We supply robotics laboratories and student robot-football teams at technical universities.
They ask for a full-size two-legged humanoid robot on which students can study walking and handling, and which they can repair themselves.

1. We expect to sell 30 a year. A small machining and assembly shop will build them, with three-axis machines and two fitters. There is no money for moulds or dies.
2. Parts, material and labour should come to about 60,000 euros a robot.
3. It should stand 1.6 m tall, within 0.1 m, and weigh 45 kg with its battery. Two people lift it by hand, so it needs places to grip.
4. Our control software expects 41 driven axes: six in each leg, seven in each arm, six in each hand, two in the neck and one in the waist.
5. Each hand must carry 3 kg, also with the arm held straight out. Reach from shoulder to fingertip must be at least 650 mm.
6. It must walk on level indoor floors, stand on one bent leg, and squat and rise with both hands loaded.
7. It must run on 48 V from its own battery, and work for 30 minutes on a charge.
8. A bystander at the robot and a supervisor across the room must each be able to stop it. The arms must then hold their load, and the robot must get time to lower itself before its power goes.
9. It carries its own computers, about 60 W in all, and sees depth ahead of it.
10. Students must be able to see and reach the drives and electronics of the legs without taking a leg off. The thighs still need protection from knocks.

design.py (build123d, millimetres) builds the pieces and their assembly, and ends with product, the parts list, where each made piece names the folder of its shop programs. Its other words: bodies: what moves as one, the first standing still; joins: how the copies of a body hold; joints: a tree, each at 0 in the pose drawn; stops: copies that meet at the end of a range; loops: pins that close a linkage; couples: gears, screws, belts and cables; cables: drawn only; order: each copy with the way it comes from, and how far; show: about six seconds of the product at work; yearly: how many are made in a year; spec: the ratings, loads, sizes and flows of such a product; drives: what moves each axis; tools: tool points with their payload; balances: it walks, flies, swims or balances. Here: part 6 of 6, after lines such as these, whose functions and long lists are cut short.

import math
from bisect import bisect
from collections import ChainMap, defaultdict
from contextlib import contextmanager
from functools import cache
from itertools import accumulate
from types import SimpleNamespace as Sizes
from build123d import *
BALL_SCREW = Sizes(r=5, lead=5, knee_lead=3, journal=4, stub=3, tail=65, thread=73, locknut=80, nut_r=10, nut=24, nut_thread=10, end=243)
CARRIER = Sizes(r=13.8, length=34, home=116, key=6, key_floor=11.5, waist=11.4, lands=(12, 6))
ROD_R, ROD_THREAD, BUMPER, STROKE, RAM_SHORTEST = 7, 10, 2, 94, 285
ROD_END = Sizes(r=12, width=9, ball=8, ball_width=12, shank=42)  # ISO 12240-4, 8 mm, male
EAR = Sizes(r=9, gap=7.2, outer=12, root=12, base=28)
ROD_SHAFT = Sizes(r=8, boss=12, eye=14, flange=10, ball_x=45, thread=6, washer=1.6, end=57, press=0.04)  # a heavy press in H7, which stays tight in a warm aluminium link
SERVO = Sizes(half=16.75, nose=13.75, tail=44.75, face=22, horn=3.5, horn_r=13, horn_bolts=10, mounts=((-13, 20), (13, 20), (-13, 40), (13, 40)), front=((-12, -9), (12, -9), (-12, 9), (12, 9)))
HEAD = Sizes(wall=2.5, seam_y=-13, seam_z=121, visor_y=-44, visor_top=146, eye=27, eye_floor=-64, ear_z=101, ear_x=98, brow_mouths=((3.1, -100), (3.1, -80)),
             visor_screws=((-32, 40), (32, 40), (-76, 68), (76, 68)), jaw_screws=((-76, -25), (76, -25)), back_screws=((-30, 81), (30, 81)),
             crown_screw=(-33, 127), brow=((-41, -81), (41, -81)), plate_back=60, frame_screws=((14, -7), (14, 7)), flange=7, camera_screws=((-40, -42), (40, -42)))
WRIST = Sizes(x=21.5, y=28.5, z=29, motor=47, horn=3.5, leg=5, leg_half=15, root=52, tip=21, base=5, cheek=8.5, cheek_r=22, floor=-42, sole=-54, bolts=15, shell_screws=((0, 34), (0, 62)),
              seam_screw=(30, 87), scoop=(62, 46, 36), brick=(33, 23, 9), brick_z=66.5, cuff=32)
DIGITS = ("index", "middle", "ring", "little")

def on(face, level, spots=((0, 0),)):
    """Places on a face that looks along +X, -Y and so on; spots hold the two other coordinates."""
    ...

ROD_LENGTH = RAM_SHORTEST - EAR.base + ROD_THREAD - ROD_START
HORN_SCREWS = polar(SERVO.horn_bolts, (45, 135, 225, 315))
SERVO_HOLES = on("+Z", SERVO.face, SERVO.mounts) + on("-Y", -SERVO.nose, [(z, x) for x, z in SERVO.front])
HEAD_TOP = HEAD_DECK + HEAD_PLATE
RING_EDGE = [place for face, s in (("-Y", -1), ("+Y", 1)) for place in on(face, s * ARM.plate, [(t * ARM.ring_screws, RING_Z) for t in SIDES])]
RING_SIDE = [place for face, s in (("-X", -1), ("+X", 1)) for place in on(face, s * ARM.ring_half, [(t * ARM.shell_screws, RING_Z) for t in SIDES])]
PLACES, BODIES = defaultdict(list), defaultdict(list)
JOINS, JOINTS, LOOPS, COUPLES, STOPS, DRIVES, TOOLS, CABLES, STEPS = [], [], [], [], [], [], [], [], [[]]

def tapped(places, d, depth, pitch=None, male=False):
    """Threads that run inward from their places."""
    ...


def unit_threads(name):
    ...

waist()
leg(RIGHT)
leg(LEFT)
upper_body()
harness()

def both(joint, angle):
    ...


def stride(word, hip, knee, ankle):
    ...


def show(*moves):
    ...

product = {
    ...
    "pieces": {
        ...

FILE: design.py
        "Actuator rod": {"folder": "actuator_rod", "material": "alloy steel 42CrMo4", "finish": "copper", "threads": tapped(on("-Z", 0) + on("+Z", ROD_LENGTH), 2 * ROD_R, ROD_THREAD + 1.5, 1, male=True)},
        "Rotor sleeve": {"folder": "rotor_sleeve", "material": "steel C45", "finish": "steel"},
        "Magnet cup": {"folder": "magnet_cup", "material": "aluminium 6061-T6", "finish": "aluminium"},
        "Clevis": {"folder": "clevis", "material": "aluminium 7075-T6", "finish": "black anodised", "threads": tapped(on("-Z", -EAR.base), 2 * ROD_R, EAR.base - EAR.root, 1)},
        "Knee clevis": {"folder": "knee_clevis", "material": "aluminium 7075-T6", "finish": "black anodised", "threads": tapped(on("-Z", -EAR.base), 2 * ROD_R, EAR.base - EAR.root, 1)},
        "Spider": {"folder": "spider", "material": "aluminium 7075-T6", "finish": "black anodised"},
        "Short pin": {"folder": "short_pin", "material": "alloy steel 42CrMo4", "finish": "steel"},
        "Long pin": {"folder": "long_pin", "material": "alloy steel 42CrMo4", "finish": "steel"},
        "Bumper": {"folder": "bumper", "material": "rubber NBR", "finish": "black rubber"},
        "Ball screw": {"bought": "ground ball screw 10 x 5 with nut, ends machined", "finish": "steel", "grams": 95, "threads": tapped(on("-Z", BALL_SCREW.thread), 8, 9, male=True)},
        "Ball nut": {"bought": "ground ball screw 10 x 5 with nut, ends machined", "finish": "steel", "grams": 38, "threads": tapped(on("-Z", CARRIER.home), 2 * BALL_SCREW.nut_r, BALL_SCREW.nut_thread, 1, male=True)},
        "Fine ball screw": {"bought": "ground ball screw 10 x 3 with nut, ends machined", "finish": "steel", "grams": 95, "threads": tapped(on("-Z", BALL_SCREW.thread), 8, 9, male=True)},
        "Fine ball nut": {"bought": "ground ball screw 10 x 3 with nut, ends machined", "finish": "steel", "grams": 38, "threads": tapped(on("-Z", CARRIER.home), 2 * BALL_SCREW.nut_r, BALL_SCREW.nut_thread, 1, male=True)},
        "Actuator stator": {"bought": "frameless brushless motor 48 x 36 with thermistor, 48 V, 0.9 N m rated, 2.2 N m peak at 17 A", "finish": "copper", "grams": 235},
        "Actuator rotor": {"bought": "frameless brushless motor 48 x 36 with thermistor, 48 V, 0.9 N m rated, 2.2 N m peak at 17 A", "finish": "steel", "grams": 46},
        "Thrust bearing outer": {"bought": "sealed double-row angular-contact thrust bearing for ball screws, 8 x 32 x 20, 12 kN", "finish": "steel", "grams": 62},
        "Thrust bearing inner": {"bought": "sealed double-row angular-contact thrust bearing for ball screws, 8 x 32 x 20, 12 kN", "finish": "steel", "grams": 28},
        "Motor encoder": {"bought": "magnetic encoder module 20 mm, 14 bit, 3.3 V", "finish": "green plastic", "grams": 2},
        "Encoder magnet": {"bought": "MAGNET 6x2"},
        "Rod wiper": {"bought": "rod wiper 14 x 20 x 2.5", "finish": "black rubber", "material": "rubber NBR", "grams": 1},
        "Rod end": {"bought": "rod end ISO 12240-4, 8 mm, male M8", "finish": "zinc steel", "grams": 30, "threads": tapped(on("+Z", ROD_END.shank), 8, 22, male=True)},
        "Rod end ball": {"bought": "rod end ISO 12240-4, 8 mm, male M8", "finish": "steel", "grams": 8},
        "Short bush": {"bought": "wrapped PTFE-lined bush 8 x 10 x 14", "finish": "bronze", "grams": 3},
        "Long bush": {"bought": "wrapped PTFE-lined bush 8 x 10 x 24", "finish": "bronze", "grams": 5},
        "Ear bush": {"bought": "wrapped PTFE-lined bush 8 x 10, cut to 4.8", "finish": "bronze", "grams": 1},
        "Pin clip": {"bought": "DIN6799 6"},
        "Thin nut M8": {"bought": "ISO4035 M8"},
        "Thin nut M6": {"bought": "ISO4035 M6"},
        "Rod washer": {"bought": "small washer 6.4 x 11 x 1.6, ISO 7092", "finish": "zinc steel", "grams": 0.8},
        "Pivot bush": {"bought": "flanged PTFE-lined bush 12 x 14 x 6.5, flange 20", "finish": "bronze", "grams": 3},
        "Roll bush": {"bought": "flanged PTFE-lined bush 12 x 14 x 12, flange 20", "finish": "bronze", "grams": 4.5},
        "Spider bush": {"bought": "flanged PTFE-lined bush 8 x 10 x 9.5, flange 15", "finish": "bronze", "grams": 2.5},
        "Axle washer": {"bought": "hardened washer 6.4 x 18 x 2", "finish": "zinc steel", "grams": 3.5},
        "Joint encoder": {"bought": "absolute magnetic encoder, 14 bit, 3.3 V, bridge housing", "finish": "black plastic", "grams": 5},
        "Axle": {"folder": "axle", "material": "stainless steel 316", "finish": "stainless steel"},
        "Roll axle": {"folder": "roll_axle", "material": "stainless steel 316", "finish": "stainless steel"},
        "Rod shaft": {"folder": "rod_shaft", "material": "alloy steel 42CrMo4", "finish": "steel",
                      "threads": tapped(on("+Z", ROD_SHAFT.end) + on("-Z", -ROD_SHAFT.end), ROD_SHAFT.thread, 5.3, male=True)},
        "Pelvis plate": {"folder": "pelvis_plate", "material": "aluminium 6061-T6", "finish": "black anodised"},
        "Waist housing": {"folder": "waist_housing", "material": "aluminium 6061-T6", "finish": "black anodised"},
        "Waist disc": {"folder": "waist_disc", "material": "aluminium 6061-T6", "finish": "black anodised"},
        "Waist collar": {"folder": "waist_collar", "material": "aluminium 6061-T6", "finish": "black anodised"},
        "Torso base": {"folder": "torso_base", "material": "aluminium 6061-T6", "finish": "black anodised"},
        "Battery shelf": {"folder": "battery_shelf", "material": "aluminium 6061-T6", "finish": "black anodised"},
        "Neck deck": {"folder": "neck_deck", "material": "aluminium 6061-T6", "finish": "black anodised"},
        "Deck bush": {"bought": "insulating snap-in cable bush 12 x 16 x 8", "finish": "black plastic", "material": "PA6", "grams": 0.8},
        "Shoulder plate": {"folder": "shoulder_plate", "material": "aluminium 6061-T6", "finish": "black anodised"},
        "Front plate": {"folder": "front_plate", "material": "aluminium 6061-T6", "finish": "black anodised"},
        "Back plate": {"folder": "back_plate", "material": "aluminium 6061-T6", "finish": "black anodised"},
        "Neck stem": {"folder": "neck_stem", "material": "aluminium 6061-T6", "finish": "black anodised"},
        "Head plate": {"folder": "head_plate", "material": "aluminium 6061-T6", "finish": "black anodised"},
        "Arm front plate": {"folder": "arm_front_plate", "material": "aluminium 6061-T6", "finish": "black anodised"},
        "Arm rear plate": {"folder": "arm_rear_plate", "material": "aluminium 6061-T6", "finish": "black anodised"},
        "Arm ring": {"folder": "arm_ring", "material": "aluminium 6061-T6", "finish": "black anodised"},
        "Handle post": {"folder": "handle_post", "material": "aluminium 6061-T6", "finish": "black anodised"},
        "Foot plate": {"folder": "foot_plate", "material": "aluminium 7075-T6", "finish": "black anodised"},
        "Hip yoke": {"folder": "hip_yoke", "material": "aluminium 7075-T6", "finish": "black anodised"},
        "Ankle yoke": {"folder": "ankle_yoke", "material": "aluminium 7075-T6", "finish": "black anodised"},
        "Cross": {"folder": "cross", "material": "aluminium 7075-T6", "finish": "black anodised"},
        "Thigh frame": {"folder": "thigh_frame", "material": "aluminium 7075-T6", "finish": "black anodised"},
        "Shin beam": {"folder": "shin_beam", "material": "aluminium 7075-T6", "finish": "black anodised"},
        "Rocker": {"folder": "rocker", "material": "aluminium 7075-T6", "finish": "black anodised"},
        "Coupler": {"folder": "coupler", "material": "aluminium 7075-T6", "finish": "black anodised"},
        "Shoulder bracket": {"folder": "shoulder_bracket", "material": "aluminium 7075-T6", "finish": "black anodised"},
        "Elbow bracket": {"folder": "elbow_bracket", "material": "aluminium 7075-T6", "finish": "black anodised"},
        "Forearm bracket": {"folder": "forearm_bracket", "material": "aluminium 7075-T6", "finish": "black anodised"},
        "Wrist fork": {"folder": "wrist_fork", "material": "aluminium 7075-T6", "finish": "black anodised"},
        "Handle": {"folder": "handle", "material": "aluminium 6061-T6", "finish": "aluminium"},
        "Head bracket": {"folder": "head_bracket", "material": "aluminium 5052-H32", "finish": "black anodised"},
        "Neck bridge": {"folder": "neck_bridge", "material": "aluminium 6061-T6", "finish": "black anodised"},
        "Cage spine": {"folder": "cage_spine", "material": "PA12", "finish": "white paint"},
        "Cage guard": {"folder": "cage_guard", "material": "PA12", "finish": "white paint"},
        "Cage loop": {"folder": "cage_loop", "material": "PA12", "finish": "white paint"},
        "Cage tail": {"folder": "cage_tail", "material": "PA12", "finish": "white paint"},
        "Upper arm shell": {"folder": "upper_arm_shell", "material": "PA12", "finish": "white paint"},
        "Shoulder front cap": {"folder": "shoulder_front_cap", "material": "PA12", "finish": "white paint"},
        "Shoulder rear cap": {"folder": "shoulder_rear_cap", "material": "PA12", "finish": "white paint"},
        "Elbow front shell": {"folder": "elbow_front_shell", "material": "PA12", "finish": "white paint"},
        "Elbow rear shell": {"folder": "elbow_rear_shell", "material": "PA12", "finish": "white paint"},
        "Wrist shell": {"folder": "wrist_shell", "material": "PA12", "finish": "white paint"},
        "Hand fork": {"folder": "hand_fork", "material": "PA12", "finish": "white paint"},
        "Finger base": {"folder": "finger_base", "material": "PA12", "finish": "white paint"},
        "Finger knuckle": {"folder": "finger_knuckle", "material": "PA12", "finish": "white paint"},
        "Thumb knuckle": {"folder": "thumb_knuckle", "material": "PA12", "finish": "white paint"},
        "Jaw": {"folder": "jaw", "material": "PA12", "finish": "white paint"},
        "Crown": {"folder": "crown", "material": "PA12", "finish": "white paint"},
        "Board tray": {"folder": "board_tray", "material": "PA12", "finish": "black paint"},
        "Palm pad": {"folder": "palm_pad", "material": "PA12", "finish": "black paint"},
        "Finger tip": {"folder": "finger_tip", "material": "PA12", "finish": "black paint"},
        "Thumb base": {"folder": "thumb_base", "material": "aluminium 7075-T6", "finish": "black anodised"},
        "Thumb body": {"folder": "thumb_body", "material": "PA12", "finish": "black paint"},
        "Thumb tip": {"folder": "thumb_tip", "material": "PA12", "finish": "black paint"},
        "Visor": {"folder": "visor", "material": "PA12", "finish": "black paint"},
        "Head back": {"folder": "head_back", "material": "PA12", "finish": "white paint"},
        "Forearm shell A": {"folder": "forearm_shell_a", "material": "PA12", "finish": "white paint"},
        "Forearm shell B": {"folder": "forearm_shell_b", "material": "PA12", "finish": "white paint"},
        "Left palm": {"folder": "left_palm", "material": "PA12", "finish": "white paint"},
        "Right palm": {"folder": "right_palm", "material": "PA12", "finish": "white paint"},
        "Right chest back": {"folder": "right_chest_back", "material": "PA12", "finish": "white paint"},
        "Left chest back": {"folder": "left_chest_back", "material": "PA12", "finish": "white paint"},
        "Chest front": {"folder": "chest_front", "material": "PETG", "finish": "white paint"},
        "Toe cover": {"folder": "toe_cover", "material": "PETG", "finish": "black plastic"},
        "Heel cover": {"folder": "heel_cover", "material": "PETG", "finish": "black plastic"},
        "Sole": {"folder": "sole", "material": "rubber NR", "finish": "black rubber"},
        "Finger pad": {"folder": "finger_pad", "material": "rubber NR", "finish": "black rubber"},
        "Tip pad": {"folder": "tip_pad", "material": "rubber NR", "finish": "black rubber"},
        "Palm grip": {"folder": "palm_grip", "material": "rubber NR", "finish": "black rubber"},
        "Finger link": {"folder": "finger_link", "material": "stainless steel 304", "finish": "stainless steel"},
        "Thumb link": {"folder": "thumb_link", "material": "stainless steel 304", "finish": "stainless steel"},
        "Thumb tip link": {"folder": "thumb_tip_link", "material": "stainless steel 304", "finish": "stainless steel"},
        "Thumb sleeve": {"folder": "thumb_sleeve", "material": "PA12", "finish": "black paint"},
        "Link anchor": {"folder": "link_anchor", "material": "aluminium 6061-T6", "finish": "aluminium"},
        "Horn plate": {"folder": "horn_plate", "material": "aluminium 6061-T6", "finish": "black anodised"},
        "Leg driver": {"folder": "leg_driver", "material": "FR4", "finish": "green plastic"},
        "Power board": {"folder": "power_board", "material": "FR4", "finish": "green plastic"},
        "Pelvis board": {"folder": "pelvis_board", "material": "FR4", "finish": "green plastic"},
        "Motion computer": {"bought": "fanless x86 computer 12 V 35 W with four CAN ports and Wi-Fi", "finish": "dark grey paint", "grams": 560, "threads": unit_threads("Motion computer")},
        "Vision computer": {"bought": "embedded GPU computer 12 V 25 W", "finish": "dark grey paint", "grams": 330, "threads": unit_threads("Vision computer")},
        "Inertial sensor": {"bought": "inertial sensor, 9 axes, USB 5 V", "finish": "dark grey paint", "grams": 20, "threads": unit_threads("Inertial sensor")},
        "Converter": {"bought": "DC-DC converter 48 V to 12 V, 300 W", "finish": "dark grey paint", "grams": 290, "threads": unit_threads("Converter")},
        "Contactor": {"bought": "DC contactor 60 V 100 A, coil 12 V 3.6 W with diode", "finish": "dark grey paint", "grams": 130, "threads": unit_threads("Contactor")},
        "Radio stop": {"bought": "fail-safe radio stop receiver 12 V with one contact, and its hand-held button", "finish": "dark grey paint", "grams": 25, "threads": unit_threads("Radio stop")},
        "Braking resistor": {"bought": "aluminium-housed braking resistor 0.33 ohm, 50 W, 500 J a pulse", "finish": "aluminium", "grams": 35, "threads": unit_threads("Braking resistor")},
        "Battery": {"bought": "lithium-ion pack 13S3P 48 V 14 Ah in a hard case, with protection board, thermistor, and keyed sockets for switch and charger", "finish": "dark blue plastic", "grams": 3300},
        "Switch plug": {"bought": "JST PH keyed plug, 2 ways, 2 A", "finish": "white plastic", "grams": 0.2},
        "Charging plug": {"bought": "XT30 keyed plug, 2 poles, 15 A", "finish": "yellow plastic", "grams": 1},
        "Fan": {"bought": "fan 60 x 15, 12 V 2 W", "finish": "black plastic", "grams": 35},
        "Stop button": {"bought": "latching emergency stop button 22 mm, 1 NC, 24 V 3 A", "finish": "red plastic", "grams": 35, "threads": tapped(on("+Z", 0), 22, 14, 1, male=True)},
        "Stop button nut": {"bought": "ring nut M22 x 1", "finish": "black plastic", "grams": 3, "threads": tapped(on("+Z", 5), 22, 5, 1)},
        "Board spacer": {"bought": "nylon spacer 3.2 x 6 x 6", "finish": "white plastic", "grams": 0.2},
        "Neck servo": {"bought": "smart servo 33.5 x 58.5 x 44, 12 V, 10 N m stall, with horn and idler", "finish": "black plastic", "grams": 155, "threads": tapped(SERVO_HOLES, 2.5, 6)},
        "Neck horn": {"bought": "smart servo 33.5 x 58.5 x 44, 12 V, 10 N m stall, with horn and idler", "finish": "aluminium", "grams": 5, "threads": tapped(on("+Z", SERVO.horn, HORN_SCREWS), 2.5, SERVO.horn)},
        "Wrist servo": {"bought": "two-axis brushless geared servo 43 x 57 x 76, 12 V, 4.6 N m rated, 12 N m peak, with horns and idlers", "finish": "black plastic", "grams": 380},
        "Wrist horn": {"bought": "two-axis brushless geared servo 43 x 57 x 76, 12 V, 4.6 N m rated, 12 N m peak, with horns and idlers", "finish": "black plastic", "grams": 5, "threads": tapped(on("+Z", WRIST.horn, HORN_SCREWS), 2.5, WRIST.horn)},
        "Wrist converter": {"bought": "cased DC-DC converter 48 V to 12 V, 100 W, sixteenth brick, current-limited", "finish": "dark grey paint", "grams": 22},
        "Stereo camera": {"bought": "stereo depth camera, USB 5 V 2 W", "finish": "black plastic", "grams": 170, "threads": tapped(on("-Z", HEAD_TOP, HEAD.camera_screws), 3, 7)},
        "Lens": {"bought": "wide-angle lens cover glass 19 mm", "finish": "dark grey plastic", "material": "glass", "grams": 2},
        "Antenna": {"bought": "hinged Wi-Fi antenna on an SMA bulkhead socket", "finish": "black plastic", "grams": 16, "threads": tapped(on("-X", -9), 6.35, 9, 0.7, male=True)},
        "Antenna nut": {"bought": "SMA bulkhead nut 1/4-36", "finish": "brass", "grams": 0.5, "threads": tapped(on("+Z", 2), 6.35, 2, 0.7)},
        "Finger drive": {"bought": "worm-geared micro servo 16 x 10 x 46 with square hollow output, encoder and bus driver, 12 V, 0.7 N m", "finish": "dark grey paint", "grams": 22},
        "Finger drive output": {"bought": "worm-geared micro servo 16 x 10 x 46 with square hollow output, encoder and bus driver, 12 V, 0.7 N m", "finish": "brass", "grams": 2},
        "Thumb drive": {"bought": "worm-geared micro servo 19 x 10 x 47 with hardened steel wheel, square hollow output, encoder and bus driver, 12 V, 1.8 N m", "finish": "dark grey paint", "grams": 28},
        "Thumb drive output": {"bought": "worm-geared micro servo 19 x 10 x 47 with hardened steel wheel, square hollow output, encoder and bus driver, 12 V, 1.8 N m", "finish": "steel", "grams": 3},
        "Grooved pin 3x14": {"bought": "knurled grooved pin ISO 8740, 3 x 14", "finish": "steel", "grams": 0.8},
        "Hand socket": {"bought": "round panel socket 8 mm, 4 ways", "finish": "chrome", "grams": 4},
        "Square pin": {"bought": "parallel key DIN 6885 B, 4 x 4 x 15", "finish": "steel", "material": "steel C45", "grams": 1.9},
        "Long square pin": {"bought": "parallel key DIN 6885 B, 4 x 4 x 18", "finish": "steel", "material": "steel C45", "grams": 2.3},
        "Grooved pin 3x18": {"bought": "knurled grooved pin ISO 8740, 3 x 18", "finish": "steel", "grams": 1},
        "Grooved pin 2x18": {"bought": "knurled grooved pin ISO 8740, 2 x 18", "finish": "steel", "grams": 0.4},
        "Grooved pin 2x10": {"bought": "knurled grooved pin ISO 8740, 2 x 10", "finish": "steel", "grams": 0.2},
        "Grooved pin 2x4": {"bought": "knurled grooved pin DIN 1473, 2 x 4", "finish": "steel", "grams": 0.1},
        "Dowel 2.5x6": {"bought": "ISO2338 2.5x6"},
        "Dowel 2x4": {"bought": "ISO2338 2x4"},
        "Spring pin 4x24": {"bought": "slotted spring pin ISO 8752, 4 x 24", "finish": "blackened steel", "material": "spring steel", "grams": 1.4},
        "Spring pin 4x10": {"bought": "slotted spring pin ISO 8752, 4 x 10", "finish": "blackened steel", "material": "spring steel", "grams": 0.6},
        "Dowel 6x10": {"bought": "ISO2338 6x10"},
        "Dowel 4x16": {"bought": "ISO2338 4x16"},
        "Dowel 3x8": {"bought": "ISO2338 3x8"},
        "Link stud": {"bought": "headed grooved pin 2 x 16", "finish": "steel", "grams": 0.5},
        "Power plug": {"bought": "Mini-Fit Plus side-entry socket with latched plug, 2 x 3 ways, 13 A a way", "finish": "white plastic", "grams": 5},
        "Trunk plug": {"bought": "Mini-Fit Plus side-entry socket with latched plug, 2 x 4 ways, 13 A a way", "finish": "white plastic", "grams": 7},
        "Motor plug": {"bought": "Mega-Fit side-entry socket with latched plug, 2 x 2 ways, 23 A a way", "finish": "white plastic", "grams": 6},
        "Sensor plug": {"bought": "JST PH socket with keyed plug, 6 ways", "finish": "white plastic", "grams": 0.6},
        "Screw M3x25": {"bought": "ISO4762 M3x25", "finish": "zinc steel"},
        "Screw M2.5x16": {"bought": "ISO4762 M2.5x16", "finish": "zinc steel"},
        "Screw M3x30": {"bought": "ISO4762 M3x30", "finish": "zinc steel"},
        "Screw M3x35": {"bought": "ISO4762 M3x35", "finish": "zinc steel"},
        "Screw M4x14": {"bought": "ISO4762 M4x14", "finish": "zinc steel"},
        "Screw M4x20": {"bought": "ISO4762 M4x20", "finish": "zinc steel"},
        "Screw M4x50": {"bought": "ISO4762 M4x50", "finish": "zinc steel"},
        "Button screw M6x12": {"bought": "ISO7380 M6x12", "finish": "zinc steel"},
        "Screw M2.5x12": {"bought": "ISO4762 M2.5x12", "finish": "zinc steel"},
        "Screw M3x16": {"bought": "ISO4762 M3x16", "finish": "zinc steel"},
        "Screw M3x14": {"bought": "ISO4762 M3x14", "finish": "zinc steel"},
        "Set screw M3x4": {"bought": "ISO4026 M3x4", "finish": "zinc steel"},
        "Countersunk screw M3x8": {"bought": "ISO10642 M3x8", "finish": "zinc steel"},
        "Button screw M3x8": {"bought": "ISO7380 M3x8", "finish": "zinc steel"},
        "Button screw M3x10": {"bought": "ISO7380 M3x10", "finish": "zinc steel"},
        "Screw M2.5x8": {"bought": "ISO4762 M2.5x8", "finish": "zinc steel"},
        "Screw M3x10": {"bought": "ISO4762 M3x10", "finish": "zinc steel"},
        "Tapping screw 2.2x6.5": {"bought": "TAPPING 2.2x6.5", "finish": "zinc steel"},
        "Screw M5x12": {"bought": "ISO4762 M5x12", "finish": "zinc steel"},
        "Screw M5x16": {"bought": "ISO4762 M5x16", "finish": "zinc steel"},
        "Button screw M6x16": {"bought": "ISO7380 M6x16", "finish": "zinc steel"},
        "Screw M2.5x10": {"bought": "ISO4762 M2.5x10", "finish": "zinc steel"},
        "Button screw M4x12": {"bought": "ISO7380 M4x12", "finish": "zinc steel"},
        "Screw M4x12": {"bought": "ISO4762 M4x12", "finish": "zinc steel"},
        "Screw M4x8": {"bought": "ISO4762 M4x8", "finish": "zinc steel"},
        "Screw M3x12": {"bought": "ISO4762 M3x12", "finish": "zinc steel"},
        "Screw M3x8": {"bought": "ISO4762 M3x8", "finish": "zinc steel"},
        "Screw M3x5": {"bought": "ISO4762 M3x5", "finish": "zinc steel"},
        "Screw M2.5x5": {"bought": "ISO4762 M2.5x5", "finish": "zinc steel"},
        "Tapping screw 2.2x13": {"bought": "TAPPING 2.2x13", "finish": "zinc steel"},
        "Tapping screw 2.2x9.5": {"bought": "TAPPING 2.2x9.5", "finish": "zinc steel"},
        "Screw M3x40": {"bought": "ISO4762 M3x40", "finish": "zinc steel"},
        "Screw M3x20": {"bought": "ISO4762 M3x20", "finish": "zinc steel"},
        "Button screw M2.5x8": {"bought": "ISO7380 M2.5x8", "finish": "zinc steel"},
        "Button screw M3x6": {"bought": "ISO7380 M3x6", "finish": "zinc steel"},
        "Screw M6x45": {"bought": "ISO4762 M6x45", "finish": "zinc steel"},
        "Tapping screw 2.2x22": {"bought": "TAPPING 2.2x22", "finish": "zinc steel"},
        "Button screw M3x12": {"bought": "ISO7380 M3x12", "finish": "zinc steel"},
    },
    "bodies": dict(BODIES),
    # Threads in metal are set with locking compound, and screws are of class 10.9; neither has a join of its own
    # Glue on a round seat is retaining compound, which lets go with heat.
    "joins": JOINS,
    "joints": JOINTS,
    "stops": STOPS,
    "loops": LOOPS,
    "couples": COUPLES,
    "drives": DRIVES,
    "tools": TOOLS,
    "balances": True,
    # Rails. 48 V from the battery, 20 A steady and 60 A peak, through the power board's 30 A fuse and the contactor to three branches:
    #   the 6.5 mm trunk (6 x 1.3 mm2 laid round a CAN pair, three cores a pole) through the waist's 8.1 bore to the pelvis board, where it is unplugged;
    #   there each leg has a 15 A fuse and the waist one of 5 A;
    #   each arm behind an 8 A fuse, in a 4 mm cable (4 x 0.5 mm2 and a CAN pair) through its modules. Cables are threaded with crimped contacts, and their housings are clipped on afterwards.
    # A leg's 6 mm cable and its twisted red and black wires (4 x 1.3 mm2) run from socket to socket; the controller shares 18 A at most among the leg's drivers, which chop it to their motors' current.
    # Each core has a contact of its own, and no core is spliced: a trunk core carries 7 A steady, and a leg's 9 A at most. A motor's phase takes one core, on a 23 A contact of a plug that fits no bus socket.
    # 12 V, 25 A from the converter, which hangs before the contactor: both computers, the fan, the stop circuit and, behind its switch, the two neck servos.
    # 12 V, 8 A from the converter in each wrist: its servo and the hand's six drives.
    # 3.3 V from each driver's own regulator: its encoders. 5 V by USB: the camera (vision computer) and the inertial sensor (motion computer).
    # Each of the 13 rotary modules has a fused Joint driver, plugged to a moulded branch (4 x 0.25 mm2 on two 2 A contacts a pole, and CAN) of the cable in its bore; it feeds the motor (10 A peak), switches the brake (0.2 A to pull in) through a 12 V gate driver, and reads both encoders.
    # Each of the 10 actuators has a Leg driver; it feeds the motor (17 A peak), watches its heat, and reads its encoder and that of one pivot.
    # The power switch wakes the battery's protection board, and the charging socket feeds it; without the switch no rail is live.
    # Four CAN FD buses run from the motion computer by way of the power board: legs and waist, each arm, and the neck.
    # Each has two terminators of 120 ohms: the legs' bus on the last driver of each leg, an arm's in the computer and on the forearm's driver, the neck's in the computer and the last servo.
    # The start button precharges the bus and closes the contactor. The stop button or the radio stop unlatches it: the robot has 1.2 s to crouch, then the contactor drops,
    # the brakes shut, and the legs sink against their motors, which the braking resistor loads. The computers stay on.
    "cables": CABLES,
    "order": STEPS[0],
    "show": show(
        (0.3, both("shoulder roll", 6)),
        (0.7, both("shoulder pitch", -30), both("shoulder roll", 12), both("elbow", 25), {"neck pitch": 20}),
        (0.9, stride("right", -28, 54, -24), both("shoulder pitch", -45), both("forearm roll", 15)),
        (0.9, stride("right", 0, 0, 0), both("shoulder pitch", -55), both("arm yaw", -14), both("wrist pitch", -15), both("wrist yaw", -15)),
        (0.7, *(both(f"{digit} finger", 55) for digit in DIGITS), both("thumb bend", -20), {"left thumb swing": -20, "right thumb swing": -70}),
        (1.3, stride("left", -28, 48, -14), both("shoulder pitch", -40), both("elbow", 55), {"waist": 25, "neck yaw": 35, "neck pitch": 0}),
        (1.4, stride("left", 0, 0, 0), {"waist": -15, "neck yaw": -30}),
    ),
    "spec": {"grams": 45000, "volts": 48, "size": [None, None, 1600]},
}
